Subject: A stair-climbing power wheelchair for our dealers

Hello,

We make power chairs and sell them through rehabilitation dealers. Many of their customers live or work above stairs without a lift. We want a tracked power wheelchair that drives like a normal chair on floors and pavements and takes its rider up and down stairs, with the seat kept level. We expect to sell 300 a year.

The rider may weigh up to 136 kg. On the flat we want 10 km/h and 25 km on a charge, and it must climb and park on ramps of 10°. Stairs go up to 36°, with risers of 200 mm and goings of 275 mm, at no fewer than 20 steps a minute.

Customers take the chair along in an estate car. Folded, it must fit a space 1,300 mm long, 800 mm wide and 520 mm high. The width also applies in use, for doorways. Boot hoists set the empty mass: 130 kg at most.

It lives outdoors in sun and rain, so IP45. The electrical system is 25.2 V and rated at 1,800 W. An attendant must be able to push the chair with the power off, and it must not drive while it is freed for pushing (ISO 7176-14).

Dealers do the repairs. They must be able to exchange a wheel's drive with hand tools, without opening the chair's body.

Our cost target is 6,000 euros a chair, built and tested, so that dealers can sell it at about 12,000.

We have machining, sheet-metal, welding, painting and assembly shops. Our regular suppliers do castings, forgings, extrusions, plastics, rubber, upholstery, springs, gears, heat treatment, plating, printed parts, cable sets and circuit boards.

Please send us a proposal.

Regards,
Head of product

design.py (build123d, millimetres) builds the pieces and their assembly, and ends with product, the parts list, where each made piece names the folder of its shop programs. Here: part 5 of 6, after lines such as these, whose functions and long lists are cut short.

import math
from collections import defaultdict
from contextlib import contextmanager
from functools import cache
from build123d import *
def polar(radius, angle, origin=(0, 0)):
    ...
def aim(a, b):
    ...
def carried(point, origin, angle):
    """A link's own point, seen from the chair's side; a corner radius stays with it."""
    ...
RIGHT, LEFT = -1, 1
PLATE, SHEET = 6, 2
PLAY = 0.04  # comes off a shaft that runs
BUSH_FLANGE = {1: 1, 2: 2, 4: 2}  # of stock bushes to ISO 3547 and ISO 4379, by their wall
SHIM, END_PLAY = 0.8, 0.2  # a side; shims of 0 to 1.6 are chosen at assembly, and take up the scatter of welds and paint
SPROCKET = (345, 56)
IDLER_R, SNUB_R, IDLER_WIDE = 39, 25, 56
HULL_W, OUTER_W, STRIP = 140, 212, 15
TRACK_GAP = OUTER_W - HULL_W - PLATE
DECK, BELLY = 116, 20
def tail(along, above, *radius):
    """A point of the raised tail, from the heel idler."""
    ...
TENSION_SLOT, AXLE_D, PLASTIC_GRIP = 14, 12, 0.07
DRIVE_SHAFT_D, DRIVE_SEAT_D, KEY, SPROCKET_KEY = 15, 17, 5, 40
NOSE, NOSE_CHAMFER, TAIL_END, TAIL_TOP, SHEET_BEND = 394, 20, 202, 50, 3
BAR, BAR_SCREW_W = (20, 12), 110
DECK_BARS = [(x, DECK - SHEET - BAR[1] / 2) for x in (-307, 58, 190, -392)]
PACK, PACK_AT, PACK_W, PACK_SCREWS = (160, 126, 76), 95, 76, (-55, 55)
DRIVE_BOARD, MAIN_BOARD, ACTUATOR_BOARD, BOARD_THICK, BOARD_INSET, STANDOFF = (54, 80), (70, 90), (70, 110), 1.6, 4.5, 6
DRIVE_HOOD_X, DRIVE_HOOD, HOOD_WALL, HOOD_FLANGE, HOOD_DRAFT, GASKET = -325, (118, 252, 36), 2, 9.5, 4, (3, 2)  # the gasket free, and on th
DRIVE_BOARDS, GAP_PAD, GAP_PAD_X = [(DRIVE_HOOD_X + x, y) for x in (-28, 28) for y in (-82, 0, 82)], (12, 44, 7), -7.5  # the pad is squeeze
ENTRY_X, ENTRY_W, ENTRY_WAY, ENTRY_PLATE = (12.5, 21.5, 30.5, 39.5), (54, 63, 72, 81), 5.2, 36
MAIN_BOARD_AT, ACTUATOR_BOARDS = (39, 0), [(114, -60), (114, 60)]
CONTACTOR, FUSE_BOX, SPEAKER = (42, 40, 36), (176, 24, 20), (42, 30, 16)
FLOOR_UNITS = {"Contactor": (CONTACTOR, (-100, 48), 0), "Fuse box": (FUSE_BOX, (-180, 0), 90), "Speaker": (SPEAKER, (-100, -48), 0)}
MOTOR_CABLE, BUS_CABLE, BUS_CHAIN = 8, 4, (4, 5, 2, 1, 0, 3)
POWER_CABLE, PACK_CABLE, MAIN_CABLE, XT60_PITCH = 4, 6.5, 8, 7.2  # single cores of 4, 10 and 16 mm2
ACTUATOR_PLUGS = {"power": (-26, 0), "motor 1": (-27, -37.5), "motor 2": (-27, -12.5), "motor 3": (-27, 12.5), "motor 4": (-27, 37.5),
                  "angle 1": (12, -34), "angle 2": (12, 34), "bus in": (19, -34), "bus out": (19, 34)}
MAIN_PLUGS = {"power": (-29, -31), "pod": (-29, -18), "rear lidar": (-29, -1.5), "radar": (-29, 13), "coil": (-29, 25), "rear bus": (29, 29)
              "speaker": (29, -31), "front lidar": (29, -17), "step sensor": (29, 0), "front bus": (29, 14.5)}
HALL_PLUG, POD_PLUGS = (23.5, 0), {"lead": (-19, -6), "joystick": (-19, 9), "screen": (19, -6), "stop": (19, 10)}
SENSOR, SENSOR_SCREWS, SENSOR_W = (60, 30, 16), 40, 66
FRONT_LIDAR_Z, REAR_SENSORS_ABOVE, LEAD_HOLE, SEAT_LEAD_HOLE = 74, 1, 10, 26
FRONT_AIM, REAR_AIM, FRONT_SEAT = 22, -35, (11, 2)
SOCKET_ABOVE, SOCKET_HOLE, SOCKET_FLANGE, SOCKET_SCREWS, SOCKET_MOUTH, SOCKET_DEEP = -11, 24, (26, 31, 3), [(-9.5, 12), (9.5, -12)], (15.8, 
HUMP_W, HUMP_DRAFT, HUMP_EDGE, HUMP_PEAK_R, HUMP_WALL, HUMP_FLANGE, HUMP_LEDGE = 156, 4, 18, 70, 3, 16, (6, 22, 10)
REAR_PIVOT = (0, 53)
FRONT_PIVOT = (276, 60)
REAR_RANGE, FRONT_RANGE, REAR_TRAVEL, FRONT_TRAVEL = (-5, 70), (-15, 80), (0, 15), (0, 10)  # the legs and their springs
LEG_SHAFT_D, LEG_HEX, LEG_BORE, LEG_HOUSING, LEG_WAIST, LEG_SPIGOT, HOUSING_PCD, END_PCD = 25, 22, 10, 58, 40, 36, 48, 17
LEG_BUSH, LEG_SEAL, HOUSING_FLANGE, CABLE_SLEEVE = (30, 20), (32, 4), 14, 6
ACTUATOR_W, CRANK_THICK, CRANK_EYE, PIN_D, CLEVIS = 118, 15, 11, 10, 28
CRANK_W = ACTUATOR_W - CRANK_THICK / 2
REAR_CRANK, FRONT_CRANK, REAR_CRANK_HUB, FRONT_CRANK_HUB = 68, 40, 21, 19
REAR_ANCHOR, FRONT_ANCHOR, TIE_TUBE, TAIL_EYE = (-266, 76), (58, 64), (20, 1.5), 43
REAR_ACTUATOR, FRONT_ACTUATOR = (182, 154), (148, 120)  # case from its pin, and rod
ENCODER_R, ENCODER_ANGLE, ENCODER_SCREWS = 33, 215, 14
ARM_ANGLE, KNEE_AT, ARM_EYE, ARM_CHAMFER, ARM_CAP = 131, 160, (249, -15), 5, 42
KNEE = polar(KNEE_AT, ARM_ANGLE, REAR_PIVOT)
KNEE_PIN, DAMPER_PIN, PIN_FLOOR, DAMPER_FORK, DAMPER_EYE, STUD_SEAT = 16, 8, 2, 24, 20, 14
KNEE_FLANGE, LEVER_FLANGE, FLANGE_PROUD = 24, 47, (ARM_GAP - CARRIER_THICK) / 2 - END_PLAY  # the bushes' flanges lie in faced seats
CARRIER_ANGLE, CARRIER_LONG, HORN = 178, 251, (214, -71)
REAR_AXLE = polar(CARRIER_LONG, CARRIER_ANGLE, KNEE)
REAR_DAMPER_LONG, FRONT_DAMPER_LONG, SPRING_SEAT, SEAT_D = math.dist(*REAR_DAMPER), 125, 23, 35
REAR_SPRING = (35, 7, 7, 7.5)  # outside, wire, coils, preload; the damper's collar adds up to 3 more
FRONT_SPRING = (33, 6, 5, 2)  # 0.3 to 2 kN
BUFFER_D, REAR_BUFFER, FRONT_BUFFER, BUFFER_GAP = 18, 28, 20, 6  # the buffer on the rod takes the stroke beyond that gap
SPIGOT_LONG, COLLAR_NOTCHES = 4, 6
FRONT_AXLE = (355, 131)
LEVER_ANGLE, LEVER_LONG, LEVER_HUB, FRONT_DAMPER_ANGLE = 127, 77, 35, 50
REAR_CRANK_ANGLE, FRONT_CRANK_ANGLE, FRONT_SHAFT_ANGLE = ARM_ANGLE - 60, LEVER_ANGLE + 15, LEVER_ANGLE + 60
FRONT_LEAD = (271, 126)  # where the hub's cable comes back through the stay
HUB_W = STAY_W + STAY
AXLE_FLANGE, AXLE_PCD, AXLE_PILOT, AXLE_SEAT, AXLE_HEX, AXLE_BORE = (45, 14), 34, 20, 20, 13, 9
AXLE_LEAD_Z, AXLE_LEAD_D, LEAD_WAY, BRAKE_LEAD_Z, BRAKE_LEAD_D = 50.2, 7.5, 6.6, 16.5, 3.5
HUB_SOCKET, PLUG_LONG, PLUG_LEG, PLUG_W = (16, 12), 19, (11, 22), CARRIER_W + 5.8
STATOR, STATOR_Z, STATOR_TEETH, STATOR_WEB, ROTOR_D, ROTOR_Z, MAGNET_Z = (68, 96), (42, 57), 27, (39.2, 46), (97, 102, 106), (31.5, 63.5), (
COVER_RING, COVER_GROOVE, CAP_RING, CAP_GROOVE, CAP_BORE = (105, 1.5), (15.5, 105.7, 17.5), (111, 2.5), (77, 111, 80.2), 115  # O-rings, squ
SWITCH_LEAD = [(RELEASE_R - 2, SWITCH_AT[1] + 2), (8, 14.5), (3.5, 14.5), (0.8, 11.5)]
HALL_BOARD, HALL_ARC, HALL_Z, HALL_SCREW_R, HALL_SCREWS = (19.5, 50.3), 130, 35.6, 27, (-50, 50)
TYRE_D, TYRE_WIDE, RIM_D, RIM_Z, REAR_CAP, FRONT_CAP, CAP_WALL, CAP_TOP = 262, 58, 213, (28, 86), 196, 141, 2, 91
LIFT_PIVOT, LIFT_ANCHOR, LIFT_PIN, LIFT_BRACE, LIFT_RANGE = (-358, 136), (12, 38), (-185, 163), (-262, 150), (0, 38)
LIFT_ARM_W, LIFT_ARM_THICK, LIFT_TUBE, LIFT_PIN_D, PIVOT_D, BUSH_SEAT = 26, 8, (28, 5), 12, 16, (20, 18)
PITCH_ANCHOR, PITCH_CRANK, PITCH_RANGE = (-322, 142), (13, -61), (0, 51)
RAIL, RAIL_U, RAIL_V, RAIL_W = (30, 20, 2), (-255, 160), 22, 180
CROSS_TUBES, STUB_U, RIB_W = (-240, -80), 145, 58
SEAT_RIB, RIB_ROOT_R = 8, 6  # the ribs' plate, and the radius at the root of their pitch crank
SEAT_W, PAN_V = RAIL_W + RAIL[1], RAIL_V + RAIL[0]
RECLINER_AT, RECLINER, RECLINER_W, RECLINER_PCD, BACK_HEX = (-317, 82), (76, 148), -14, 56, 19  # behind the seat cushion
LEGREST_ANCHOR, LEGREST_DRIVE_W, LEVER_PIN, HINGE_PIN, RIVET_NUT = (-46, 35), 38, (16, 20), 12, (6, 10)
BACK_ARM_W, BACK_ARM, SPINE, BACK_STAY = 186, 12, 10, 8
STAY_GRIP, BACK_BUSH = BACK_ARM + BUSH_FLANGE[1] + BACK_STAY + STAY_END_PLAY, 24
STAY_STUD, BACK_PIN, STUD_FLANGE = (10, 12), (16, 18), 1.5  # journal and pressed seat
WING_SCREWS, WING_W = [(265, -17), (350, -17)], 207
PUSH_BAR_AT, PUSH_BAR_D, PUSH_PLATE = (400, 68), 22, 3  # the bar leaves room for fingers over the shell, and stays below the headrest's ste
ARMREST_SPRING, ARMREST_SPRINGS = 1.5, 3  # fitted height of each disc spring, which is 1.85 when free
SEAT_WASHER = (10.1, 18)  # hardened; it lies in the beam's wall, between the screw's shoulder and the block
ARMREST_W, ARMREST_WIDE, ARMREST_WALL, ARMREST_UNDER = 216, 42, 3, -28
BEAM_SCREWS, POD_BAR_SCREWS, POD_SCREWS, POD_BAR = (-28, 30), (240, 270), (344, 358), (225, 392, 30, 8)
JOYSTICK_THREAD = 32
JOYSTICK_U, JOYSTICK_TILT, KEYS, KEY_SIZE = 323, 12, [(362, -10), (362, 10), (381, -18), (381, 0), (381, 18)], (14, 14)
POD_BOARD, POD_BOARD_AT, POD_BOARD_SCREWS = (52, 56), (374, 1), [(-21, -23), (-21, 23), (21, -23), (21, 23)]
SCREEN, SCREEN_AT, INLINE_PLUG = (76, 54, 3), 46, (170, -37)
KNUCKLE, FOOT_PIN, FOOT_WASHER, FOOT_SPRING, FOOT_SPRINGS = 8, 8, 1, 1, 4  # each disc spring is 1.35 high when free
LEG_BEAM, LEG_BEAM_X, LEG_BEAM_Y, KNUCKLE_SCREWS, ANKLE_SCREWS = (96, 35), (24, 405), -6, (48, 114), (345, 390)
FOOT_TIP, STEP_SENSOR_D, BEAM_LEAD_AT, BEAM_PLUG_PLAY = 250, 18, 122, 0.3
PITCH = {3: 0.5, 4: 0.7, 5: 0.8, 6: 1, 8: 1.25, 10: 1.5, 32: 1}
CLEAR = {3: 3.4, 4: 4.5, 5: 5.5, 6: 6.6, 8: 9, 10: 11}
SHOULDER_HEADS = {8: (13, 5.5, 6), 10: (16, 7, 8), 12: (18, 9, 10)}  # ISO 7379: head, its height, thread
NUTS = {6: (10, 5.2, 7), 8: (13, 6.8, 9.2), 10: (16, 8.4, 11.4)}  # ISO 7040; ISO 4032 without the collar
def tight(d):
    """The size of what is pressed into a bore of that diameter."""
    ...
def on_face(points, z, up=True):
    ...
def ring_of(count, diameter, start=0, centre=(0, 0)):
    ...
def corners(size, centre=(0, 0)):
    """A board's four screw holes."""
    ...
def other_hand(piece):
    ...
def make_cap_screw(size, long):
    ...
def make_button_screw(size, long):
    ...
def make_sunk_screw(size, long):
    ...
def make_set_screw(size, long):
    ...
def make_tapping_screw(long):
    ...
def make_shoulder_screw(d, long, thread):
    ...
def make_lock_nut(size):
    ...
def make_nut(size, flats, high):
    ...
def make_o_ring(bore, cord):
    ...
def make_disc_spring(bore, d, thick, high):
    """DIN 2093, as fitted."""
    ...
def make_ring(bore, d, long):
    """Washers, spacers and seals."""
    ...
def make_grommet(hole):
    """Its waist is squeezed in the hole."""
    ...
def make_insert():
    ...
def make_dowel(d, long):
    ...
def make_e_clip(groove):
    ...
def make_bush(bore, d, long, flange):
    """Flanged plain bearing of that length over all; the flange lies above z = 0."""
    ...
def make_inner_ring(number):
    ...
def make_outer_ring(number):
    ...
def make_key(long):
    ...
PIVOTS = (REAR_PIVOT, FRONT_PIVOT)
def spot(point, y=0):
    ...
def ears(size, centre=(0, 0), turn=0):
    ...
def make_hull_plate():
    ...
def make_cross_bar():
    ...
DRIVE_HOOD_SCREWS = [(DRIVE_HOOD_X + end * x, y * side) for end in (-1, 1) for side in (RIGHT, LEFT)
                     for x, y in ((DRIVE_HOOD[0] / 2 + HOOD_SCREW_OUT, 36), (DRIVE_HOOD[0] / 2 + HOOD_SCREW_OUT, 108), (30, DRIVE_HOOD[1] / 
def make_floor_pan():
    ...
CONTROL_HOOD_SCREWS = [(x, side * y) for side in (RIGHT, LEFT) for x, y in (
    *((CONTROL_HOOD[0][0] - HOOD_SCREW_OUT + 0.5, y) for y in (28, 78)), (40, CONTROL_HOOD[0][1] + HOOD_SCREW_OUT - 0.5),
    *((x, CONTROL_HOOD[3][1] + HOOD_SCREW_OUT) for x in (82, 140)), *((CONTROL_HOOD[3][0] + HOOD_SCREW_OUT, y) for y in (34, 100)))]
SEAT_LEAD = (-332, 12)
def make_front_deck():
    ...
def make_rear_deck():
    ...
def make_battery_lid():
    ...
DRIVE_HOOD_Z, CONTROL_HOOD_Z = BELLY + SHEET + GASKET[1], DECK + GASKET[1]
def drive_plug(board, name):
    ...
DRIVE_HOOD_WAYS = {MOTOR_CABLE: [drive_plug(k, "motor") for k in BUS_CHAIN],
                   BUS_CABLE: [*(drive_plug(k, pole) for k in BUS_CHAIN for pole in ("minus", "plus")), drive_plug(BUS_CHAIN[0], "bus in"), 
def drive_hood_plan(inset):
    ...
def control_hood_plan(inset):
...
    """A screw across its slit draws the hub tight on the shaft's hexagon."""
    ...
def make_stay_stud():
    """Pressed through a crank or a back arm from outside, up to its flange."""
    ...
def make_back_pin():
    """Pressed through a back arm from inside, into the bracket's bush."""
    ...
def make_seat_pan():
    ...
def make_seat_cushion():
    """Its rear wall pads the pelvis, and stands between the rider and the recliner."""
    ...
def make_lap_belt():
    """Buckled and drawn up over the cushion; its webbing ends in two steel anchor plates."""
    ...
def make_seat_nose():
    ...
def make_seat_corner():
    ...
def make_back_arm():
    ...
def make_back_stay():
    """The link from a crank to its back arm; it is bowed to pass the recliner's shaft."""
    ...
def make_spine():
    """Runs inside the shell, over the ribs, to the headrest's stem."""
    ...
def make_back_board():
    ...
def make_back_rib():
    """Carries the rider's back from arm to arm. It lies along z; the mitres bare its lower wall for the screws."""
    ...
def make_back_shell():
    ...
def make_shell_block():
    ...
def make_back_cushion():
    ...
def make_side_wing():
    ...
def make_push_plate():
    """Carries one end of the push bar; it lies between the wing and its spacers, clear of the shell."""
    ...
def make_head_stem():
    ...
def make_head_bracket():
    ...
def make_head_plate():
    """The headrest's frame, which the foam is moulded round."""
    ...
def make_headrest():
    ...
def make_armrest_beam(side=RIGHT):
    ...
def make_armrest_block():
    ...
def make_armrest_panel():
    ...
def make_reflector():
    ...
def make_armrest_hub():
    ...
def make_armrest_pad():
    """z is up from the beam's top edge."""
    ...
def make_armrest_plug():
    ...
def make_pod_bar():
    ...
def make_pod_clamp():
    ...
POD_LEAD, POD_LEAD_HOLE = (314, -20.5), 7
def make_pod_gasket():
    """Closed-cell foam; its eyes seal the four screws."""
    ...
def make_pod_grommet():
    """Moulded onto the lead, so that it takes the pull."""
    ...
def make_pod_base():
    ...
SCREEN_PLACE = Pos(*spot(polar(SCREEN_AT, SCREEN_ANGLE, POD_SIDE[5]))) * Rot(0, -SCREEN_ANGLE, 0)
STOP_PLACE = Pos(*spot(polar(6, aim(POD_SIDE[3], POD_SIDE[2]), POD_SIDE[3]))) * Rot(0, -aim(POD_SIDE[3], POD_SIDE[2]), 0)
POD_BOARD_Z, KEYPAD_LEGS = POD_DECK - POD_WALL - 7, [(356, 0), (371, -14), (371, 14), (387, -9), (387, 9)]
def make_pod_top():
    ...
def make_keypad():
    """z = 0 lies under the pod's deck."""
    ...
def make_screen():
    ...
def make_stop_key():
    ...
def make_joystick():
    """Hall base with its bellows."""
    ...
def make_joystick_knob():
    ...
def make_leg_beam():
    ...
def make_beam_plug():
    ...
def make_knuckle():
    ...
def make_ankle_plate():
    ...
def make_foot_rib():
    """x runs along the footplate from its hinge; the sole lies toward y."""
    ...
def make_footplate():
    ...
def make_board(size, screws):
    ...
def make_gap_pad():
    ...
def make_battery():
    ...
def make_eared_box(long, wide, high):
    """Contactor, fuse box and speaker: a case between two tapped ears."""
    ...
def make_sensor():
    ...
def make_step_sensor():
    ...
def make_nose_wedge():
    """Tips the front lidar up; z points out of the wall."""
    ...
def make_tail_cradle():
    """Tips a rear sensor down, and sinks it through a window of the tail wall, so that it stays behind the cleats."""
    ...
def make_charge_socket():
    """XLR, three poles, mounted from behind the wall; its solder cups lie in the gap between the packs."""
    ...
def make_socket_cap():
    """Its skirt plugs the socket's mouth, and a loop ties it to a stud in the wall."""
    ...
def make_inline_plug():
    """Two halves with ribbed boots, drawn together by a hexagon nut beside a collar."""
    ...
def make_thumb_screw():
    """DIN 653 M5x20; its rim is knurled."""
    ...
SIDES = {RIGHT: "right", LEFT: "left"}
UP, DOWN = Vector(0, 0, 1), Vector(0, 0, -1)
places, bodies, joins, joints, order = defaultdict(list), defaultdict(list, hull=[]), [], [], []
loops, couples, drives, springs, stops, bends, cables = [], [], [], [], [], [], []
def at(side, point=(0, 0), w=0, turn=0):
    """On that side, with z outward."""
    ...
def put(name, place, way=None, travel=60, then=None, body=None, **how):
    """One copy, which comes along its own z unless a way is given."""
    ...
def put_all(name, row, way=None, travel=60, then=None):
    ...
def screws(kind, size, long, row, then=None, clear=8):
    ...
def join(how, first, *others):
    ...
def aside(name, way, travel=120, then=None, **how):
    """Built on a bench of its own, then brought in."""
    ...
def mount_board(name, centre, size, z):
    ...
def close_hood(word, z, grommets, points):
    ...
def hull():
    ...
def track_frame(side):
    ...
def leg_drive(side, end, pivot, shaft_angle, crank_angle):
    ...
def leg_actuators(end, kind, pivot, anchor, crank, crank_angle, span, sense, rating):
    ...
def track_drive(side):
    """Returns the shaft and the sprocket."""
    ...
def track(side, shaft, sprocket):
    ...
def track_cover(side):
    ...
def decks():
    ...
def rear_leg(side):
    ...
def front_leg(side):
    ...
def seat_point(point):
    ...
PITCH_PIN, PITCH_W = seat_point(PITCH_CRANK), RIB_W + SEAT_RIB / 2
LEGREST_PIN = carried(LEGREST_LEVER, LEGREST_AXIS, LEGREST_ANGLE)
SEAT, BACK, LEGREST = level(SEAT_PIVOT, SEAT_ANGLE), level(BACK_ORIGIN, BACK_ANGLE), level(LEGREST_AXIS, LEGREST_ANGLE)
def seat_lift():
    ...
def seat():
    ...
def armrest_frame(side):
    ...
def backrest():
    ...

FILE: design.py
def lay_out():
    hull()
    for side in SIDES:
        track_frame(side)
        leg_drive(side, "rear", REAR_PIVOT, REAR_CRANK_ANGLE, REAR_CRANK_ANGLE)
        leg_drive(side, "front", FRONT_PIVOT, FRONT_SHAFT_ANGLE, FRONT_CRANK_ANGLE)
    for centre in DRIVE_BOARDS:
        mount_board("Drive board", centre, DRIVE_BOARD, BELLY + SHEET + STANDOFF)
    close_hood("Drive", DRIVE_HOOD_Z, {d: on_face(points, DRIVE_HOOD[2]) for d, points in DRIVE_HOOD_WAYS.items()}, DRIVE_HOOD_SCREWS)
    leg_actuators("rear", "leg", REAR_PIVOT, REAR_ANCHOR, REAR_CRANK, REAR_CRANK_ANGLE, REAR_RANGE, 1, (380, 540, 6))
    leg_actuators("front", "front", FRONT_PIVOT, FRONT_ANCHOR, FRONT_CRANK, FRONT_CRANK_ANGLE, FRONT_RANGE, -1, (140, 320, 9))
    driven = {side: track_drive(side) for side in SIDES}
    put_all("Cross bar", [at(RIGHT, point) for point in DECK_BARS], UP)
    for side in SIDES:
        screws("Sunk", 5, 16, [at(side, point, HULL_W + PLATE) for point in DECK_BARS])
        track(side, *driven[side])
    with aside("rear deck", UP, 100):
        join("press", put("Rear deck", Pos(0, 0, DECK - SHEET)), put("Grommet", Pos(*SEAT_LEAD, DECK - SHEET)))
    seat_lift()
    decks()
    for side in SIDES:
        track_cover(side)
    put("Centre cover", Pos(0, 0, DECK), travel=200)
    screws("Button", 5, 16, [Pos(x, side * BAR_SCREW_W, DECK + HUMP_WALL) for x in HUMP_SCREWS for side in SIDES])
    seat()
    backrest()
    for side in SIDES:
        rear_leg(side)
        front_leg(side)



POWER_Z, SIGNAL_Z, LANES = 91, 98.5, (70, 75, 80, 85, 90, 94)  # two layers, over the rear tie rod
REAR_HUB_LANE, TRACK_LANE, FRONT_HUB_LANE = 76, 84, 92
FLOOR_TOP, SHELF_TOP = BELLY + SHEET + STANDOFF + BOARD_THICK, DECK + STANDOFF + BOARD_THICK
BUS_X, BUS_TOP = FLOOR_UNITS["Fuse box"][1][0], BELLY + SHEET + FUSE_BOX[2]


def cable(d, *runs, finish="black rubber"):
    """Each run is a body and the corners along which the cable is tied to it; between two runs it hangs in a loop."""
    through = []
    for body, points in runs:
        points = [Vector(p) for p in points]
        ways = [(b - a).normalized() for a, b in zip(points, points[1:])]
        marks = [(points[0], ways[0])]
        for corner, before, after in zip(points[1:], ways, ways[1:]):
            reach = 3.05 * d * math.tan(math.radians(before.get_angle(after)) / 2)
            marks += [(corner - before * reach, before), (corner + after * reach, after)]
        marks.append((points[-1], ways[-1]))
        through += [[body, list(point), list(way)] for point, way in marks]
    cables.append({"d": d, "finish": finish, "through": through})


def within(frame, *points):
    return [(frame * Pos(*p)).position for p in points]


def riser(x, y, start, top):
    return [(x, y, start), (x, y, top)]


def from_drive(board, plug, top):
    return riser(*drive_plug(board, plug), FLOOR_TOP, top)


def from_actuator_board(side, plug, top):
    """Leads from the outermost plugs first come in past the hood's shoulder."""
    x, y = ACTUATOR_BOARDS[side == LEFT]
    x, y = x + ACTUATOR_PLUGS[plug][0], y + ACTUATOR_PLUGS[plug][1]
    return riser(x, y, SHELF_TOP, top) + [(min(x, 96), side * 65, top)] * (abs(y) > ENTRY_W[-1])


def from_main(plug, top):
    return riser(MAIN_BOARD_AT[0] + MAIN_PLUGS[plug][0], MAIN_BOARD_AT[1] + MAIN_PLUGS[plug][1], SHELF_TOP, top)


def dropped(rise, side, row, way, low):
    """On from a riser's top, across the control hood and down through a way of its entry plate."""
    return rise + riser(ENTRY_X[row], side * ENTRY_W[way], rise[-1][2], low)


def along_lane(side, lane, end):
    return [(x, side * LANES[lane], SIGNAL_Z) for x in (-30, end)]


def to_tail(gap, above):
    """Up the gap between the packs."""
    return [(-290, gap, SIGNAL_Z), (-400, gap, SIGNAL_Z), spot(tail(60, above), gap)]


def to_socket(gap, above):
    return [*to_tail(gap, above), spot(tail(TAIL_END - SOCKET_DEEP, above), gap)]


def to_sensor(side):
    """Behind a pack's end, and into the cradle."""
    above, behind = REAR_SENSORS_ABOVE + 7, TAIL_END - 23
    return [*to_tail(side * 9, above), *(spot(tail(behind, above), side * w) for w in (9, SENSOR_W)), spot(tail(TAIL_END, REAR_SENSORS_ABOVE), side * SENSOR_W)]


def pack_face(above, y, out=0):
    return spot(tail(PACK_AT - PACK[0] / 2 - out, above), y)


def to_bus(y, top, pole=0):
    """The fuse box has a row of terminals for each pole."""
    return riser(BUS_X + 6 * pole, y, top, BUS_TOP)


def supply_cables():
    coil_x, coil_y = FLOOR_UNITS["Contactor"][1]
    coil_top = BELLY + SHEET + CONTACTOR[2]
    for pole, word, finish in ((-1, "minus", "black rubber"), (1, "plus", "red rubber")):
        for side in SIDES:
            y = side * (38 + 4 * pole)
            cable(PACK_CABLE, ("hull", [pack_face(16, y), (-390, y, POWER_Z), *to_bus(y, POWER_Z, pole)]), finish=finish)
            (x, y), lane = ACTUATOR_BOARDS[side == LEFT], SIGNAL_Z - 2.5 + 2.5 * pole
            rise = riser(x + ACTUATOR_PLUGS["power"][0] + pole * XT60_PITCH / 2, y, SHELF_TOP, 166 + 2.5 * pole)
            cable(POWER_CABLE, ("hull", [*dropped(rise, side, 0 if pole > 0 else 3, 2, lane), (-30, side * LANES[0], lane), *to_bus(side * LANES[0], lane, pole)]), finish=finish)
        for board, y in enumerate((-64, -20, 56, -54, -27, 49)):
            high = POWER_Z + 1 + 2 * pole
            cable(POWER_CABLE, ("hull", [*from_drive(board, word, high), *[(-270, -62, high)] * (board == 3), *to_bus(y, high, pole)]), finish=finish)
    for x, y in ((-12, 14), (12, 24)):  # to the contactor and back
        cable(MAIN_CABLE, ("hull", [*to_bus(y, 84, 1)[::-1], *riser(coil_x + x, coil_y + y - 22, 84, coil_top)]), finish="red rubber")
    cable(5, ("hull", [*to_bus(-3, SIGNAL_Z)[::-1], *to_socket(-3, SOCKET_ABOVE)]))
    cable(3, ("hull", [*dropped(from_main("power", 146), RIGHT, 0, 3, SIGNAL_Z), *along_lane(RIGHT, 2, -100), *to_bus(-LANES[2], SIGNAL_Z)]))
    cable(3, ("hull", [*dropped(from_main("coil", 146), LEFT, 0, 0, 76), *riser(coil_x + 15, coil_y + 14, 76, coil_top)]))


def signal_cables():
    cable(BUS_CABLE, ("hull", [*dropped(from_main("rear bus", 152), LEFT, 2, 2, SIGNAL_Z), *along_lane(LEFT, 1, -220), *from_drive(BUS_CHAIN[0], "bus in", SIGNAL_Z)[::-1]]))
    for first, second in zip(BUS_CHAIN, BUS_CHAIN[1:]):
        cable(BUS_CABLE, ("hull", [*from_drive(first, "bus out", 52), *from_drive(second, "bus in", 52)[::-1]]))
    cable(BUS_CABLE, ("hull", [*from_drive(BUS_CHAIN[-1], "bus out", 76), (-400, -60, 76), pack_face(8, -60)]))
    cable(BUS_CABLE, ("hull", [pack_face(8, y, out) for y, out in ((-26, 0), (-26, 14), (26, 14), (26, 0))]))
    cable(BUS_CABLE, ("hull", [*from_main("front bus", 142), *from_actuator_board(LEFT, "bus in", 142)[::-1]]))
    cable(BUS_CABLE, ("hull", [*from_actuator_board(LEFT, "bus out", 142), *from_actuator_board(RIGHT, "bus out", 142)[::-1]]))
    for plug, row, lane, top, side in (("rear lidar", 0, 3, 164, RIGHT), ("radar", 1, 4, 158, LEFT)):
        cable(3, ("hull", [*dropped(from_main(plug, top), LEFT, row, 3, SIGNAL_Z), *along_lane(LEFT, lane, -200), *to_sensor(side)]))
    cable(3, ("hull", [*dropped(from_main("inhibit", 150), LEFT, 2, 3, SIGNAL_Z), *along_lane(LEFT, 5, -200), *to_socket(2, SOCKET_ABOVE - 3)]))
    cable(3, ("hull", [*dropped(from_main("front lidar", 158), RIGHT, 1, 0, 96), (80, 0, 96), (160, 0, 96), (190, 0, FRONT_LIDAR_Z), (NOSE + SHEET + FRONT_SEAT[0], 0, FRONT_LIDAR_Z)]))
    x, y = FLOOR_UNITS["Speaker"][1]
    cable(3, ("hull", [*dropped(from_main("speaker", 152), RIGHT, 0, 0, 26), (-40, y - 11, 26), (x + SPEAKER[0] / 2, y - 11, 26)]))


def hub_leads(side, axle, carrier):
    """From the socket through the axle: three phases of 2.5 mm2 to the windings, the sensors' lead to the Hall board, and a pair each to the brake's coil and its release switch."""
    leads, start, heads = at(side, axle, HUB_W, -90) * Rot(0, 0, 90), -HUB_SOCKET[1], STATOR_Z[1] + 1.8
    for y, lift, way in ((-1.6, 0, ((22, -16), (14, -34))), (1.6, 0, ((22, 16), (14, 34))), (0, 1.7, ((14, 22), (-6, 37)))):
        cable(2.7, (carrier, within(leads, (-lift, y, start), (-lift, y, AXLE_LEAD_Z + lift), (21, y, AXLE_LEAD_Z + lift), *((*p, heads) for p in way))), finish="copper")
    cable(2, (carrier, within(leads, (1.7, 0, start), (1.7, 0, AXLE_LEAD_Z - 1.7), (*HALL_PLUG, AXLE_LEAD_Z - 1.7), (*HALL_PLUG, HALL_Z + BOARD_THICK))))
    cable(1.5, (carrier, within(leads, (2.6, 2, start), (2.6, 0.7, BRAKE_LEAD_Z), (AXLE_SEAT / 2 + 6, 0.7, BRAKE_LEAD_Z))))
    cable(1.2, (carrier, within(leads * Rot(0, 0, -90), (2, 1.6, start), *((*p, BRAKE_LEAD_Z) for p in [(0.8, 1.6), *SWITCH_LEAD[::-1]]))))


def leg_cables(side):
    word, under_deck = SIDES[side], 80

    def on_link(origin, angle, *points):
        return [spot(carried(p[:2], origin, angle), side * p[2]) for p in points]

    def into_shaft(pivot, lane, high):
        return [(pivot[0] - 64, side * lane, high), spot(pivot, side * lane), spot(pivot, side * (CRANK_W - 5))]

    def from_board(board, lane):
        return [*from_drive(board, "motor", POWER_Z), (-240 if board > 2 else -280, side * lane, POWER_Z)]

    cable(MOTOR_CABLE, ("hull", [*from_board(4 + side, REAR_HUB_LANE), *into_shaft(REAR_PIVOT, REAR_HUB_LANE, POWER_Z)]),
          (f"{word} rear leg", on_link(REAR_PIVOT, ARM_ANGLE, (0, 0, 240), (0, 0, 270.3), (64, -2, 270.3), (92, -2, 244), (116, -2, 244), (124, 6, 244))),
          (f"{word} rear carrier", on_link(KNEE, CARRIER_ANGLE, (10, 32, 243), (50, 10, 241), (180, 0, PLUG_W), (CARRIER_LONG - PLUG_LEG[1], 0, PLUG_W))))
    elbow = polar(PLUG_LEG[1], aim(FRONT_AXLE, FRONT_LEAD), FRONT_AXLE)
    cable(MOTOR_CABLE, ("hull", [*from_board(1 + side, FRONT_HUB_LANE), (-60, side * FRONT_HUB_LANE, POWER_Z), (-10, side * FRONT_HUB_LANE, under_deck), (140, side * FRONT_HUB_LANE, under_deck),
                                 *into_shaft(FRONT_PIVOT, 80.5, under_deck)]),
          (f"{word} front carrier", on_link((0, 0), 0, (*FRONT_PIVOT, 262), (*FRONT_PIVOT, 289), (*FRONT_LEAD, 289), (*FRONT_LEAD, PLUG_W), (*elbow, PLUG_W))))
    cable(MOTOR_CABLE, ("hull", [*from_drive(1 if side == RIGHT else 4, "motor", POWER_Z), (-200, side * TRACK_LANE, POWER_Z), (-60, side * TRACK_LANE, POWER_Z), (-10, side * TRACK_LANE, under_deck),
                                 (136, side * TRACK_LANE, under_deck), (156, side * (DRIVE_KEYS[0] + 21), SPROCKET[1] + 17)]))
    hull_runs = ([*dropped(from_actuator_board(side, "motor 1", 164), side, 1, 2, SIGNAL_Z), (-110, side * LANES[1], SIGNAL_Z)],
                 [*dropped(from_actuator_board(side, "motor 2", 152), side, 2, 0, 97), (80, side * 56, 97)])
    for end, anchor, pin, run, lead in zip(("rear", "front"), (REAR_ANCHOR, FRONT_ANCHOR), (polar(REAR_CRANK, REAR_CRANK_ANGLE, REAR_PIVOT), polar(FRONT_CRANK, FRONT_CRANK_ANGLE, FRONT_PIVOT)),
                                           hull_runs, ([(72, -16, 62), (60, -18, 62)], [(37, 11, 56), (37, 5, 56)])):
        cable(5, ("hull", run), (f"{word} {end} actuator case", on_link(anchor, aim(anchor, pin), *lead)))
    head = [on_link(pivot, ENCODER_ANGLE, (ENCODER_R + 5, 0, HULL_W - 2))[0] for pivot in PIVOTS]
    cable(3, ("hull", [*dropped(from_actuator_board(side, "angle 1", 146), side, 0, 1, 26), (-55, side * 64, 26), (-55, side * (HULL_W - 2), 26), head[0]]))
    cable(3, ("hull", [*dropped(from_actuator_board(side, "angle 2", 149), side, 2, 1, 97), (100, side * 86, 97), (100, side * (HULL_W - 2), 100), (215, side * (HULL_W - 2), 27), head[1]]))
    for end, axle in (("rear", REAR_AXLE), ("front", FRONT_AXLE)):
        hub_leads(side, axle, f"{word} {end} carrier")


def seat_cables():
    def up_the_lift(start, lane, k, way=None):
        """Through the rear deck, between the lift arms and on towards the seat's pivot; k is its place in the bundle, and way its place in the deck's grommet if that differs."""
        y = SEAT_LEAD[1] + 6 * k
        way = way or (SEAT_LEAD[0], y)
        return [("hull", [*start, *along_lane(RIGHT, lane, -200), (-280, way[1], SIGNAL_Z), (*way, SIGNAL_Z), (*way, DECK + 4)]),
                ("lift arm", [(-300, y, 148), (-272, y, 168), (-190, y, 177), (-150, y, 184)])]

    def round_the_pivot(y):
        return [(0, y, -21), (17, y, -21), (17, y, 22), (-40, y, 22), (-58, y, 18.5), (-100, y, 18.5)]

    cable(5, ("hull", [*dropped(from_actuator_board(LEFT, "motor 3", 169), LEFT, 1, 0, 96), (14, 0, 96)]),
          ("lift actuator case", within(at(RIGHT, LIFT_ANCHOR, 0, aim(LIFT_ANCHOR, LIFT_PIN)), (37, -30, 42), (37, -23, 42))))
    pitch = at(RIGHT, PITCH_ANCHOR, 0, aim(PITCH_ANCHOR, PITCH_PIN))
    cable(5, ("hull", [*dropped(from_actuator_board(LEFT, "motor 4", 174), LEFT, 1, 1, SIGNAL_Z), *along_lane(LEFT, 2, -215)]),
          ("left pitch actuator case", within(pitch, (46, -30, -PITCH_W), (46, -22.5, -PITCH_W))))
    cable(5, *((f"{word} pitch actuator case", within(pitch, *[(34, -22.5, -side * PITCH_W), (34, -40, -side * PITCH_W), (34, -40, -side * 20)][::-side])) for side, word in SIDES.items()))
    case = at(RIGHT, seat_point(LEGREST_ANCHOR), LEGREST_DRIVE_W, aim(seat_point(LEGREST_ANCHOR), LEGREST_PIN))
    cable(5, *up_the_lift(dropped(from_actuator_board(RIGHT, "motor 3", 169), RIGHT, 2, 2, SIGNAL_Z), 3, 0),
          ("seat", within(SEAT, *round_the_pivot(12)[:2], (17, 12, 36), (40, 12, 36))),
          ("right legrest actuator case", within(case, (120, 0, -24), (120, 0, -15.5))))
    cable(5, ("right legrest actuator case", within(case, (135, 0, -15.5), (135, 0, -25))), ("left legrest actuator case", within(case, (135, 0, 25 - 2 * LEGREST_DRIVE_W), (135, 0, 15.5 - 2 * LEGREST_DRIVE_W))))
    cable(5, *up_the_lift(dropped(from_actuator_board(RIGHT, "motor 4", 174), RIGHT, 2, 3, SIGNAL_Z), 4, 1),
          ("seat", within(SEAT, *round_the_pivot(18), (-130, 22, 18.5), (-278, 22, 18.5), spot(polar(RECLINER[0] / 2, 300, RECLINER_AT), 22))))
    # The step sensor's lead passes every pivot on its way, and makes the loop that hangs under the legrest.
    cable(BUS_CABLE, *up_the_lift(dropped(from_main("step sensor", 162), RIGHT, 3, 1, SIGNAL_Z), 2, -2, polar(7, 330, SEAT_LEAD)),
          ("seat", within(SEAT, *round_the_pivot(0)[:2], (17, 0, 30), (98, 0, 30), (112, 0, 23))),
          ("legrest", within(LEGREST, (4, 0, -19), (24, 0, -32), (BEAM_LEAD_AT - 6, 0, -70), (BEAM_LEAD_AT + 2, 0, LEG_BEAM_Y), (LEG_BEAM_X[1] - 30, 0, LEG_BEAM_Y))))
    arm, (plug_u, plug_v) = armrest_frame(RIGHT), INLINE_PLUG
    cable(4, *up_the_lift(dropped(from_main("pod", 154), RIGHT, 1, 3, SIGNAL_Z), 5, -1),
          ("seat", within(SEAT, *round_the_pivot(6), (-130, 0, 32), (-200, -120, 32), (-210, -160, 18), (-236, -211, 18), (-236, -211, 60), (-244, -211, 104))),
          ("backrest", within(BACK, (10, -211, -74), (24, -211, -74), (36, -214, -74))),
          ("right armrest", within(arm, (70, 0, plug_v), (plug_u - 32, 0, plug_v))))
    x, y = POD_BOARD_AT
    under = POD_BOARD_Z - BOARD_THICK
    cable(4, ("right armrest", within(arm, (plug_u + 32, 0, plug_v), (plug_u + 38, 0, plug_v), (POD_BAR[0] + 1, POD_LEAD[1], plug_v), (*POD_LEAD, plug_v - 9), (*POD_LEAD, -12), (344, POD_LEAD[1], -14),
                                      (x + POD_PLUGS["lead"][0], y + POD_PLUGS["lead"][1], -14), (x + POD_PLUGS["lead"][0], y + POD_PLUGS["lead"][1], under))))
    for plug, way in (("joystick", [(JOYSTICK_U + 11, 10, -8)]), ("screen", [(425, -5, -8), (SCREEN_PLACE * Pos(0, -5, -SCREEN[2] - 1)).position]),
                      ("stop", [(445, 11, -8), (478, 4, 40), (STOP_PLACE * Pos(0, 4, -6)).position])):
        cable(2, ("right armrest", within(arm, *riser(x + POD_PLUGS[plug][0], y + POD_PLUGS[plug][1], under, -8), *(tuple(p) for p in way))))


def wire_up():
    supply_cables()
    signal_cables()
    for side in SIDES:
        leg_cables(side)
    seat_cables()


BLACK, GREY, SILVER, BLACK_ANODISED, BLACK_PLASTIC, FABRIC = "#141415 paint", "#6c706e paint", "#9a9e9e paint", "black anodised", "#141415 plastic", "#1e1e1f fabric"


def copies(name, piece):
    return [place * piece for place in places[name]]


def made(folder, material, finish, **more):
    return {"folder": folder, "material": material, "finish": finish, **more}


def bought(name, finish=None, grams=None, **more):
    return {"bought": name, **({"finish": finish, "grams": grams} if finish else {}), **more}


def thread(size, start, end, male=False):
    return {"male": male, "d": size, "pitch": PITCH[size], "from": list(start), "to": list(end)}


def female(size, point, start, end):
    return thread(size, (*point, start), (*point, end))


def shoulder_screw(d, long, threaded):
    size = SHOULDER_HEADS[d][2]
    return {"bought": f"shoulder screw ISO 7379 {d}x{long} M{size}, thread {threaded} long", "finish": "blackened steel", "material": "alloy steel 42CrMo4",
            "threads": [thread(size, (0, 0, -long), (0, 0, -long - threaded), male=True)]}


def both(joint, value):
    return {f"{word} {joint}": value for word in SIDES.values()}


def leg_actuator(stroke, hand):
    return f"linear actuator 24 V 200 W 8000 N, holds 18000 N, stroke {stroke}, worm and lead screw with safety nut, Hall feedback, motor {hand}"


def ear_threads(size):
    return [female(4, p, 0, 6) for p in ears(size)]


LEGREST_ACTUATOR = "in-line actuator 24 V 60 W 3500 N, holds 16500 N, stroke 42, self-locking lead screw, potentiometer and limit switches"
PITCH_ACTUATOR = "in-line actuator 24 V 120 W 6000 N, holds 11000 N, stroke 60, self-locking lead screw with safety nut, potentiometer and limit switches"
LIFT_ACTUATOR = "linear actuator 24 V 150 W 6000 N, holds 16500 N, stroke 110, self-locking lead screw with safety nut, potentiometer and limit switches"
REAR_DAMPER_UNIT = "oil damper 7 N s/mm with spring seats and threaded preload collar, 165 long, stroke 18"
RECLINER_UNIT = "recliner motor 24 V 150 W with hollow-shaft eccentric gearbox, 300 N m, self-locking, potentiometer and limit switches"
HUB_MOTOR = "frameless brushless outrunner motor 24 V 500 W, 4.2 N m rated, 12 N m peak, 0.18 N m/A"
HUB_BRAKE = "spring-applied brake 24 V 12 W 5 N m, 84x17, with hand release that latches past centre and its monitoring microswitch"
HUB_GEARS = "planetary reducer set 5:1, module 0.8, 25, 50 and 125 teeth, 60 N m"
HUB_CONNECTOR = "sealed locking hub-motor connector, 3 poles 30 A (70 A for 10 s) and 10 poles 2 A"
SENSOR_THREADS = [female(4, p, 0, 9) for p in ring_of(2, SENSOR_SCREWS)]

if __name__ == "__main__":
    lay_out()
    wire_up()
    assembly = Compound(children=[
        *copies("Right hull plate", make_hull_plate()),  # Right hull plate
        *copies("Cross bar", make_cross_bar()),  # Cross bar
        *copies("Lift beam", make_lift_beam()),  # Lift beam
        *copies("Floor pan", make_floor_pan()),  # Floor pan
        *copies("Standoff", make_ring(3, 4.2, STANDOFF + SHEET)),  # Standoff
        *copies("Short standoff", make_ring(3, 4.2, GASKET[1] + SHEET)),  # Short standoff
        *copies("Lidar", make_sensor()),  # Lidar
        *copies("Button screw M4x8", make_button_screw(4, 8)),  # Button screw M4x8
        *copies("Button screw M4x10", make_button_screw(4, 10)),  # Button screw M4x10
        *copies("Radar", make_sensor()),  # Radar
        *copies("Tail cradle", make_tail_cradle()),  # Tail cradle
        *copies("Charge socket", make_charge_socket()),  # Charge socket
        *copies("Socket cap", make_socket_cap()),  # Socket cap
        *copies("Contactor", make_eared_box(*CONTACTOR)),  # Contactor
        *copies("Fuse box", make_eared_box(*FUSE_BOX)),  # Fuse box
        *copies("Speaker", make_eared_box(*SPEAKER)),  # Speaker
        *copies("Gap pad", make_gap_pad()),  # Gap pad
        *copies("Left hull plate", other_hand(make_hull_plate())),  # Left hull plate
        *copies("Sunk screw M5x16", make_sunk_screw(5, 16)),  # Sunk screw M5x16
        *copies("Sunk screw M8x20", make_sunk_screw(8, 20)),  # Sunk screw M8x20
        *copies("Button screw M5x12", make_button_screw(5, 12)),  # Button screw M5x12
        *copies("Slide strip", make_slide_strip()),  # Slide strip
        *copies("Tail strip", make_tail_strip()),  # Tail strip
        *copies("Track spacer", make_track_spacer()),  # Track spacer
        *copies("Sunk screw M6x16", make_sunk_screw(6, 16)),  # Sunk screw M6x16
        *copies("Leg housing", make_leg_housing()),  # Leg housing
        *copies("Leg shaft", make_leg_shaft()),  # Leg shaft
        *copies("Leg bush", make_ring(LEG_SHAFT_D, tight(LEG_BUSH[0]), LEG_BUSH[1])),  # Leg bush
        *copies("Leg seal", make_ring(LEG_SHAFT_D - PLAY, *LEG_SEAL)),  # Leg seal
        *copies("Cable sleeve", make_ring(LEG_BORE - 1.4, LEG_BORE + 0.2, CABLE_SLEEVE)),  # Cable sleeve
        *copies("Encoder ring", make_ring(LEG_SHAFT_D, 31, HULL_W - CRANK_W - CRANK_THICK - 0.3)),  # Encoder ring
        *copies("Encoder head", make_encoder_head()),  # Encoder head
        *copies("Cap screw M3x8", make_cap_screw(3, 8)),  # Cap screw M3x8
        *copies("Rear crank", make_crank(REAR_CRANK, REAR_CRANK_HUB)),  # Rear crank
        *copies("End washer", make_end_washer(32)),  # End washer
        *copies("Button screw M4x12", make_button_screw(4, 12)),  # Button screw M4x12
        *copies("Front crank", make_crank(FRONT_CRANK, FRONT_CRANK_HUB, LEVER_ANGLE - FRONT_CRANK_ANGLE)),  # Front crank
        *copies("Drive board", make_board(DRIVE_BOARD, tuple(corners(DRIVE_BOARD)))),  # Drive board
        *copies("Cap screw M3x6", make_cap_screw(3, 6)),  # Cap screw M3x6
        *copies("Drive gasket", make_gasket(drive_hood_plan, tuple(DRIVE_HOOD_SCREWS))),  # Drive gasket
        *copies("Drive hood", make_drive_hood()),  # Drive hood
        *copies("Grommet 8", make_grommet(MOTOR_CABLE + 3)),  # Grommet 8
        *copies("Grommet 4", make_grommet(BUS_CABLE + 3)),  # Grommet 4
        *copies("Button screw M3x6", make_button_screw(3, 6)),  # Button screw M3x6
        *copies("Right leg actuator", make_leg_actuator(REAR_ACTUATOR[0])),  # Right leg actuator
        *copies("Right leg actuator rod", make_actuator_rod(REAR_ACTUATOR[1], CRANK_THICK)),  # Right leg actuator rod
        *copies("Clevis pin", make_clevis_pin(PIN_D, CLEVIS)),  # Clevis pin
        *copies("Clip 8", make_e_clip(8)),  # Clip 8
        *copies("Left leg actuator", other_hand(make_leg_actuator(REAR_ACTUATOR[0]))),  # Left leg actuator
        *copies("Left leg actuator rod", make_actuator_rod(REAR_ACTUATOR[1], CRANK_THICK)),  # Left leg actuator rod
        *copies("Tie spacer", make_tie_spacer()),  # Tie spacer
        *copies("Tie rod", make_pivot_shaft(TIE_HALF)),  # Tie rod
        *copies("Rod washer", make_ring(8.4, 24, 2)),  # Rod washer
        *copies("Button screw M8x16", make_button_screw(8, 16)),  # Button screw M8x16
        *copies("Right front actuator", make_leg_actuator(FRONT_ACTUATOR[0])),  # Right front actuator
        *copies("Right front actuator rod", make_actuator_rod(FRONT_ACTUATOR[1], CRANK_THICK)),  # Right front actuator rod
        *copies("Left front actuator", other_hand(make_leg_actuator(FRONT_ACTUATOR[0]))),  # Left front actuator
        *copies("Left front actuator rod", make_actuator_rod(FRONT_ACTUATOR[1], CRANK_THICK)),  # Left front actuator rod
        *copies("Track motor", make_track_motor()),  # Track motor
        *copies("Track motor output", make_track_motor_output()),  # Track motor output
        *copies("Motor mount", make_motor_mount()),  # Motor mount
        *copies("Sunk screw M5x80", make_sunk_screw(5, 80)),  # Sunk screw M5x80
        *copies("Drive shaft", make_drive_shaft()),  # Drive shaft
        *copies("Bearing 6002 inner", make_inner_ring(6002)),  # Bearing 6002 inner
        *copies("Bearing 6002 outer", make_outer_ring(6002)),  # Bearing 6002 outer
        *copies("Key", make_key(SPROCKET_KEY - 0.1)),  # Key
        *copies("Sprocket", make_sprocket()),  # Sprocket
        *copies("Set screw M6x12", make_set_screw(6, 12)),  # Set screw M6x12
        *copies("Idler", make_idler()),  # Idler
        *copies("Idler axle", make_idler_axle()),  # Idler axle
        *copies("Bearing 6001 inner", make_inner_ring(6001)),  # Bearing 6001 inner
        *copies("Bearing 6001 outer", make_outer_ring(6001)),  # Bearing 6001 outer
        *copies("Idler spacer", make_ring(AXLE_D + 0.2, 16, (TRACK_GAP - IDLER_WIDE) / 2 - 0.1)),  # Idler spacer
        *copies("Tension axle", make_tension_axle()),  # Tension axle
        *copies("Belt cords", make_belt_cords()),  # Belt cords
        *copies("Belt", make_belt()),  # Belt
        *copies("Snub roller", make_snub_roller()),  # Snub roller
        *copies("Right outer plate", make_outer_plate()),  # Right outer plate
        *copies("Keeper washer", make_ring(4.3, 12, 1)),  # Keeper washer

        *copies("Button screw M4x6", make_button_screw(4, 6)),  # Button screw M4x6
        *copies("Set screw M4x20", make_set_screw(4, 20)),  # Set screw M4x20
        *copies("Left outer plate", other_hand(make_outer_plate())),  # Left outer plate
        *copies("Rear deck", make_rear_deck()),  # Rear deck
        *copies("Grommet", make_grommet(SEAT_LEAD_HOLE)),  # Grommet
        *copies("Lift arm", make_lift_arm()),  # Lift arm
        *copies("Lift pivot tube", make_bushed_tube(2 * (HULL_W - TUBE_END))),  # Lift pivot tube
        *copies("Lift brace", make_lift_brace(2 * (LIFT_ARM_W + LIFT_ARM_THICK))),  # Lift brace
        *copies("Lift head tube", make_bushed_tube(2 * (RIB_W - TUBE_END))),  # Lift head tube
        *copies("Pitch lug", make_pitch_lug()),  # Pitch lug
        *copies("Pivot bush", make_bush(PIVOT_D, BUSH_SEAT[0], 16, 24)),  # Pivot bush
        *copies("Pivot shim", make_ring(PIVOT_D + 0.1, 22, SHIM)),  # Pivot shim
        *copies("Lift actuator", make_lift_actuator()),  # Lift actuator
        *copies("Lift actuator rod", make_eye_rod(190, 20, 21, LIFT_PIN_D, 2 * LIFT_ARM_W - 0.4)),  # Lift actuator rod
        *copies("Lift pin", make_clevis_pin(LIFT_PIN_D, 2 * (LIFT_ARM_W + LIFT_ARM_THICK))),  # Lift pin
        *copies("Clip 10", make_e_clip(10)),  # Clip 10
        *copies("Pitch actuator", make_pitch_actuator()),  # Pitch actuator
        *copies("Pitch actuator rod", make_actuator_rod(120, SEAT_RIB)),  # Pitch actuator rod
        *copies("Lift shaft", make_pivot_shaft(TIE_HALF)),  # Lift shaft
        *copies("Front deck", make_front_deck()),  # Front deck
        *copies("Nose wedge", make_nose_wedge()),  # Nose wedge
        *copies("Entry plate", make_entry_plate()),  # Entry plate
        *copies("Main board", make_board(MAIN_BOARD, tuple(corners(MAIN_BOARD)))),  # Main board
        *copies("Actuator board", make_board(ACTUATOR_BOARD, tuple(corners(ACTUATOR_BOARD)))),  # Actuator board
        *copies("Control gasket", make_gasket(control_hood_plan, tuple(CONTROL_HOOD_SCREWS))),  # Control gasket
        *copies("Control hood", make_control_hood()),  # Control hood
        *copies("Button screw M5x16", make_button_screw(5, 16)),  # Button screw M5x16
        *copies("Battery", make_battery()),  # Battery
        *copies("Button screw M5x10", make_button_screw(5, 10)),  # Button screw M5x10
        *copies("Battery lid", make_battery_lid()),  # Battery lid
        *copies("Right track cover", make_track_cover()),  # Right track cover
        *copies("Button screw M5x8", make_button_screw(5, 8)),  # Button screw M5x8
        *copies("Tail plate", make_tail_plate()),  # Tail plate
        *copies("Left track cover", other_hand(make_track_cover())),  # Left track cover
        *copies("Centre cover", make_centre_cover()),  # Centre cover
        *copies("Seat cross tube", make_box_tube(2 * RAIL_W)),  # Seat cross tube
        *copies("Recliner bracket", make_recliner_bracket()),  # Recliner bracket
        *copies("Right seat rib", make_seat_rib()),  # Right seat rib
        *copies("Seat stub", make_seat_stub()),  # Seat stub
        *copies("Legrest lug", make_legrest_lug()),  # Legrest lug
        *copies("Seat rail", make_seat_rail()),  # Seat rail
        *copies("Back bracket", make_back_bracket()),  # Back bracket
        *copies("Seat lug", make_seat_lug()),  # Seat lug
        *copies("Left seat rib", make_seat_rib()),  # Left seat rib
        *copies("Legrest bush", make_bush(HINGE_PIN, HINGE_PIN + 2, SEAT_RIB + BUSH_FLANGE[1], 20)),  # Legrest bush
        *copies("Tube plug", make_tube_plug()),  # Tube plug
        *copies("Rivet nut", make_ring(4, tight(RIVET_NUT[0]), RIVET_NUT[1])),  # Rivet nut
        *copies("Seat nose", make_seat_nose()),  # Seat nose
        *copies("Cap screw M4x12", make_cap_screw(4, 12)),  # Cap screw M4x12
        *copies("Seat corner", make_seat_corner()),  # Seat corner
        *copies("Leg beam", make_leg_beam()),  # Leg beam
        *copies("Beam plug", make_beam_plug()),  # Beam plug
        *copies("Step sensor", make_step_sensor()),  # Step sensor
        *copies("Lever pin", make_lever_pin()),  # Lever pin
        *copies("Legrest actuator", make_legrest_actuator()),  # Legrest actuator
        *copies("Legrest actuator rod", make_eye_rod(95, 18, 24, LEVER_PIN[0], EYE_WIDE - 0.4)),  # Legrest actuator rod
        *copies("Right knuckle", make_knuckle()),  # Right knuckle
        *copies("Ankle plate", make_ankle_plate()),  # Ankle plate
        *copies("Button screw M6x14", make_button_screw(6, 14)),  # Button screw M6x14
        *copies("Friction washer", make_ring(10.2, 20, FOOT_WASHER)),  # Friction washer
        *copies("Small roller", make_small_roller()),  # Small roller
        *copies("Shoulder screw 8x20 short", make_shoulder_screw(8, 20, KNUCKLE)),  # Shoulder screw 8x20 short
        *copies("Left knuckle", other_hand(make_knuckle())),  # Left knuckle
        *copies("Footplate", make_footplate()),  # Footplate
        *copies("Foot rib", make_foot_rib()),  # Foot rib
        *copies("Foot disc spring", make_disc_spring(10.2, 20, 0.8, FOOT_SPRING)),  # Foot disc spring
        *copies("Shoulder screw 10x20 short", make_shoulder_screw(10, 20, KNUCKLE)),  # Shoulder screw 10x20 short
        *copies("Dowel 8x24", make_dowel(8, 24)),  # Dowel 8x24
        *copies("Hinge pin", make_pivot_shaft(HINGE_HALF, HINGE_PIN, 6)),  # Hinge pin
        *copies("Hinge shim", make_ring(HINGE_PIN + 0.1, 18, SHIM)),  # Hinge shim
        *copies("Hinge washer", make_ring(6.4, 18, 1.6)),  # Hinge washer
        *copies("Recliner", make_recliner()),  # Recliner
        *copies("Recliner output", make_recliner_output()),  # Recliner output
        *copies("Back crank", make_back_crank()),  # Back crank
        *copies("Stay stud", make_stay_stud()),  # Stay stud
        *copies("Cap screw M8x20", make_cap_screw(8, 20)),  # Cap screw M8x20
        *copies("Seat shaft", make_pivot_shaft(SEAT_W + PLATE)),  # Seat shaft
        *copies("Pivot cap", make_pivot_cap()),  # Pivot cap
        *copies("Seat pan", make_seat_pan()),  # Seat pan
        *copies("Seat cushion", make_seat_cushion()),  # Seat cushion
        *copies("Lap belt", make_lap_belt()),  # Lap belt
        *copies("Button screw M6x40", make_button_screw(6, 40)),  # Button screw M6x40
        *copies("Lock nut M6", make_lock_nut(6)),  # Lock nut M6
        *copies("Back board", make_back_board()),  # Back board
        *copies("Back arm", make_back_arm()),  # Back arm
        *copies("Back rib", make_back_rib()),  # Back rib
        *copies("Button screw M5x14", make_button_screw(5, 14)),  # Button screw M5x14
        *copies("Spine", make_spine()),  # Spine
        *copies("Back stay", make_back_stay()),  # Back stay
        *copies("Stay bush", make_bush(STAY_STUD[0], STAY_STUD[0] + 2, 9, 18)),  # Stay bush
        *copies("Cap screw M6x25", make_cap_screw(6, 25)),  # Cap screw M6x25
        *copies("Back shell", make_back_shell()),  # Back shell
        *copies("Shell block", make_shell_block()),  # Shell block
        *copies("Tapping screw 2.9x9.5", make_tapping_screw(9.5)),  # Tapping screw 2.9x9.5
        *copies("Wing spacer", make_ring(CLEAR[5], 12, WING_W - PUSH_PLATE - BACK_ARM_W - BACK_ARM)),  # Wing spacer
        *copies("Push plate", make_push_plate()),  # Push plate
        *copies("Push bar", make_pivot_shaft(WING_W - PUSH_PLATE, PUSH_BAR_D)),  # Push bar
        *copies("Side wing", make_side_wing()),  # Side wing
        *copies("Button screw M5x25", make_button_screw(5, 25)),  # Button screw M5x25
        *copies("Armrest disc spring", make_disc_spring(12.2, 23, 1.25, ARMREST_SPRING)),  # Armrest disc spring
        *copies("Right armrest beam", make_armrest_beam()),  # Right armrest beam
        *copies("Armrest block", make_armrest_block()),  # Armrest block
        *copies("Armrest plug", make_armrest_plug()),  # Armrest plug
        *copies("Pod bar", make_pod_bar()),  # Pod bar
        *copies("Button screw M5x20", make_button_screw(5, 20)),  # Button screw M5x20
        *copies("Thumb screw", make_thumb_screw()),  # Thumb screw
        *copies("Armrest pad", make_armrest_pad()),  # Armrest pad
        *copies("Armrest panel", make_armrest_panel()),  # Armrest panel
        *copies("Reflector", make_reflector()),  # Reflector
        *copies("Armrest hub", make_armrest_hub()),  # Armrest hub
        *copies("Seat washer", make_ring(*SEAT_WASHER, ARMREST_WALL)),  # Seat washer
        *copies("Dowel 10x60", make_dowel(10, 60)),  # Dowel 10x60
        *copies("Pod top", make_pod_top()),  # Pod top
        *copies("Screen", make_screen()),  # Screen
        *copies("Stop key", make_stop_key()),  # Stop key
        *copies("Joystick", make_joystick()),  # Joystick
        *copies("Joystick knob", make_joystick_knob()),  # Joystick knob
        *copies("Joystick nut", make_ring(JOYSTICK_THREAD, 38, 4)),  # Joystick nut
        *copies("Keypad", make_keypad()),  # Keypad
        *copies("Pod board", make_board(POD_BOARD, tuple(POD_BOARD_SCREWS))),  # Pod board
        *copies("Pod base", make_pod_base()),  # Pod base
        *copies("Pod gasket", make_pod_gasket()),  # Pod gasket
        *copies("Pod grommet", make_pod_grommet()),  # Pod grommet
        *copies("Insert", make_insert()),  # Insert
        *copies("Tapping screw 2.9x13", make_tapping_screw(13)),  # Tapping screw 2.9x13
        *copies("Pod clamp", make_pod_clamp()),  # Pod clamp
        *copies("Sunk screw M5x20", make_sunk_screw(5, 20)),  # Sunk screw M5x20
        *copies("Inline plug", make_inline_plug()),  # Inline plug
        *copies("Shoulder screw 12x30", make_shoulder_screw(12, 30, 16)),  # Shoulder screw 12x30
        *copies("Left armrest beam", make_armrest_beam(LEFT)),  # Left armrest beam
        *copies("Back cushion", make_back_cushion()),  # Back cushion
        *copies("Back shaft", make_back_shaft()),  # Back shaft
        *copies("Set screw M5x6", make_set_screw(5, 6)),  # Set screw M5x6
        *copies("Back bush", make_bush(PIVOT_D, BACK_BUSH, 8, 30)),  # Back bush
        *copies("Back shim", make_ring(PIVOT_D + 0.1, 22, SEAT_W - BACK_ARM_W - BACK_ARM - END_PLAY)),  # Back shim
        *copies("Back pin", make_back_pin()),  # Back pin
        *copies("Head plate", make_head_plate()),  # Head plate
        *copies("Headrest", make_headrest()),  # Headrest
        *copies("Head bracket", make_head_bracket()),  # Head bracket
        *copies("Head stem", make_head_stem()),  # Head stem
        *copies("Button screw M8x30", make_button_screw(8, 30)),  # Button screw M8x30
        *copies("Lock nut M8", make_lock_nut(8)),  # Lock nut M8
        *copies("Button screw M10x35", make_button_screw(10, 35)),  # Button screw M10x35
        *copies("Lock nut M10", make_lock_nut(10)),  # Lock nut M10
        *copies("Right rear arm", make_rear_arm()),  # Right rear arm
        *copies("Dowel 16x50", make_dowel(16, 50)),  # Dowel 16x50
        *copies("Dowel 8x50", make_dowel(8, 50)),  # Dowel 8x50
        *copies("Right rear carrier", make_rear_carrier()),  # Right rear carrier
        *copies("Knee bush", make_bush(KNEE_PIN, KNEE_PIN + 2, 12, KNEE_FLANGE)),  # Knee bush
        *copies("Rear damper rod", make_damper_rod(REAR_SPRING, REAR_BUFFER)),  # Rear damper rod
        *copies("Bump buffer", make_ring(7.8, BUFFER_D, FRONT_BUFFER)),  # Bump buffer
        *copies("Rear buffer", make_ring(7.8, BUFFER_D, REAR_BUFFER)),  # Rear buffer
        *copies("Rear spring", make_spring(*REAR_SPRING[:2], REAR_DAMPER_LONG)),  # Rear spring
        *copies("Rear damper body", make_damper_body(REAR_DAMPER_LONG, REAR_SPRING, REAR_BUFFER, COLLAR_NOTCHES)),  # Rear damper body
        *copies("Damper pin", make_clevis_pin(DAMPER_PIN, DAMPER_FORK)),  # Damper pin
        *copies("Clip 6", make_e_clip(6)),  # Clip 6
        *copies("Rear stay", make_rear_stay()),  # Rear stay
        *copies("Mudguard", make_mudguard()),  # Mudguard
        *copies("Shoulder screw 8x20", make_shoulder_screw(8, 20, 11)),  # Shoulder screw 8x20
        *copies("Nut M6", make_nut(6, *NUTS[6][:2])),  # Nut M6
        *copies("Hub axle", make_hub_axle()),  # Hub axle
        *copies("Lead sleeve", make_ring(LEAD_WAY, AXLE_LEAD_D + 0.2, 5)),  # Lead sleeve
        *copies("Hub socket", make_ring(AXLE_BORE, HUB_SOCKET[0] - PLAY, HUB_SOCKET[1])),  # Hub socket
        *copies("Hub cover", make_hub_cover()),  # Hub cover
        *copies("Cover ring", make_o_ring(*COVER_RING)),  # Cover ring
        *copies("Bearing 6809 inner", make_inner_ring(6809)),  # Bearing 6809 inner
        *copies("Bearing 6809 outer", make_outer_ring(6809)),  # Bearing 6809 outer
        *copies("Hub seal", make_ring(AXLE_FLANGE[0], 52, 4)),  # Hub seal
        *copies("Brake", make_brake()),  # Brake
        *copies("Brake disc", make_brake_disc()),  # Brake disc
        *copies("Brake release", make_brake_release()),  # Brake release
        *copies("Release switch", make_release_switch()),  # Release switch
        *copies("Rotor cover", make_rotor_cover()),  # Rotor cover
        *copies("Bearing 6804 inner", make_inner_ring(6804)),  # Bearing 6804 inner
        *copies("Bearing 6804 outer", make_outer_ring(6804)),  # Bearing 6804 outer
        *copies("Stator carrier", make_stator_carrier()),  # Stator carrier
        *copies("Stator", make_stator()),  # Stator
        *copies("Board spacer", make_ring(3.2, 6, STATOR_WEB[0] - HALL_Z - BOARD_THICK)),  # Board spacer
        *copies("Hall board", make_hall_board()),  # Hall board
        *copies("Button screw M3x10", make_button_screw(3, 10)),  # Button screw M3x10
        *copies("Rotor hub", make_rotor_hub()),  # Rotor hub
        *copies("Rotor", make_rotor()),  # Rotor
        *copies("Bearing 6802 inner", make_inner_ring(6802)),  # Bearing 6802 inner
        *copies("Bearing 6802 outer", make_outer_ring(6802)),  # Bearing 6802 outer
        *copies("Hub shell", make_hub_shell()),  # Hub shell
        *copies("Sun gear", make_sun_gear()),  # Sun gear
        *copies("Planet carrier", make_planet_carrier()),  # Planet carrier
        *copies("Ring gear", make_ring_gear()),  # Ring gear
        *copies("Set screw M4x5", make_set_screw(4, 5)),  # Set screw M4x5
        *copies("Sunk screw M3x10", make_sunk_screw(3, 10)),  # Sunk screw M3x10
        *copies("Axle washer", make_ring(5.3, 15, 1.2)),  # Axle washer
        *copies("Release lever", make_release_lever()),  # Release lever
        *copies("Hub plug", make_hub_plug()),  # Hub plug
        *copies("Rim", make_rim()),  # Rim
        *copies("Tyre", make_tyre()),  # Tyre
        *copies("Cap ring", make_o_ring(*CAP_RING)),  # Cap ring
        *copies("Rear cap", make_wheel_cap(REAR_CAP / 2 - 0.5, 86)),  # Rear cap
        *copies("Damper spacer", make_ring(DAMPER_PIN + 0.2, 14, 7.8)),  # Damper spacer
        *copies("Right arm cheek", make_arm_cheek()),  # Right arm cheek
        *copies("Cap screw M6x40", make_cap_screw(6, 40)),  # Cap screw M6x40
        *copies("Arm cap", make_arm_cap()),  # Arm cap
        *copies("Front lever", make_front_lever()),  # Front lever
        *copies("Damper stud", make_damper_stud()),  # Damper stud
        *copies("Right front carrier", make_front_carrier()),  # Right front carrier
        *copies("Lever bush", make_bush(LEVER_HUB, LEVER_HUB + 4, 12, LEVER_FLANGE)),  # Lever bush
        *copies("Damper rod", make_damper_rod(FRONT_SPRING, FRONT_BUFFER)),  # Damper rod
        *copies("Front spring", make_spring(*FRONT_SPRING[:2], FRONT_DAMPER_LONG)),  # Front spring
        *copies("Damper body", make_damper_body(FRONT_DAMPER_LONG, FRONT_SPRING, FRONT_BUFFER)),  # Damper body
        *copies("Lever cap", make_end_washer(46)),  # Lever cap
        *copies("Button screw M4x20", make_button_screw(4, 20)),  # Button screw M4x20
        *copies("Front stay", make_front_stay()),  # Front stay
        *copies("Roller bracket", make_roller_bracket()),  # Roller bracket
        *copies("Roller core", make_roller_core()),  # Roller core
        *copies("Roller", make_roller()),  # Roller
        *copies("Roller sleeve", make_roller_sleeve()),  # Roller sleeve
        *copies("Roller pin", make_roller_pin()),  # Roller pin
        *copies("Cap screw M5x20", make_cap_screw(5, 20)),  # Cap screw M5x20
        *copies("Front cap", make_wheel_cap(FRONT_CAP / 2, 85)),  # Front cap
        *copies("Left rear arm", other_hand(make_rear_arm())),  # Left rear arm
        *copies("Left rear carrier", other_hand(make_rear_carrier())),  # Left rear carrier
        *copies("Left arm cheek", other_hand(make_arm_cheek())),  # Left arm cheek
        *copies("Left front carrier", other_hand(make_front_carrier())),  # Left front carrier
    ])

    pieces = {
        "Right hull plate": made("right_hull_plate", "aluminium 6061-T6", BLACK),
        "Cross bar": made("cross_bar", "aluminium 6063-T6", "aluminium"),
        "Lift beam": made("lift_beam", "aluminium 6061-T6", "aluminium"),
        "Floor pan": made("floor_pan", "aluminium 5052-H32", BLACK),
        "Standoff": bought("STANDOFF M3x8"),
        "Short standoff": bought("STANDOFF M3x4"),
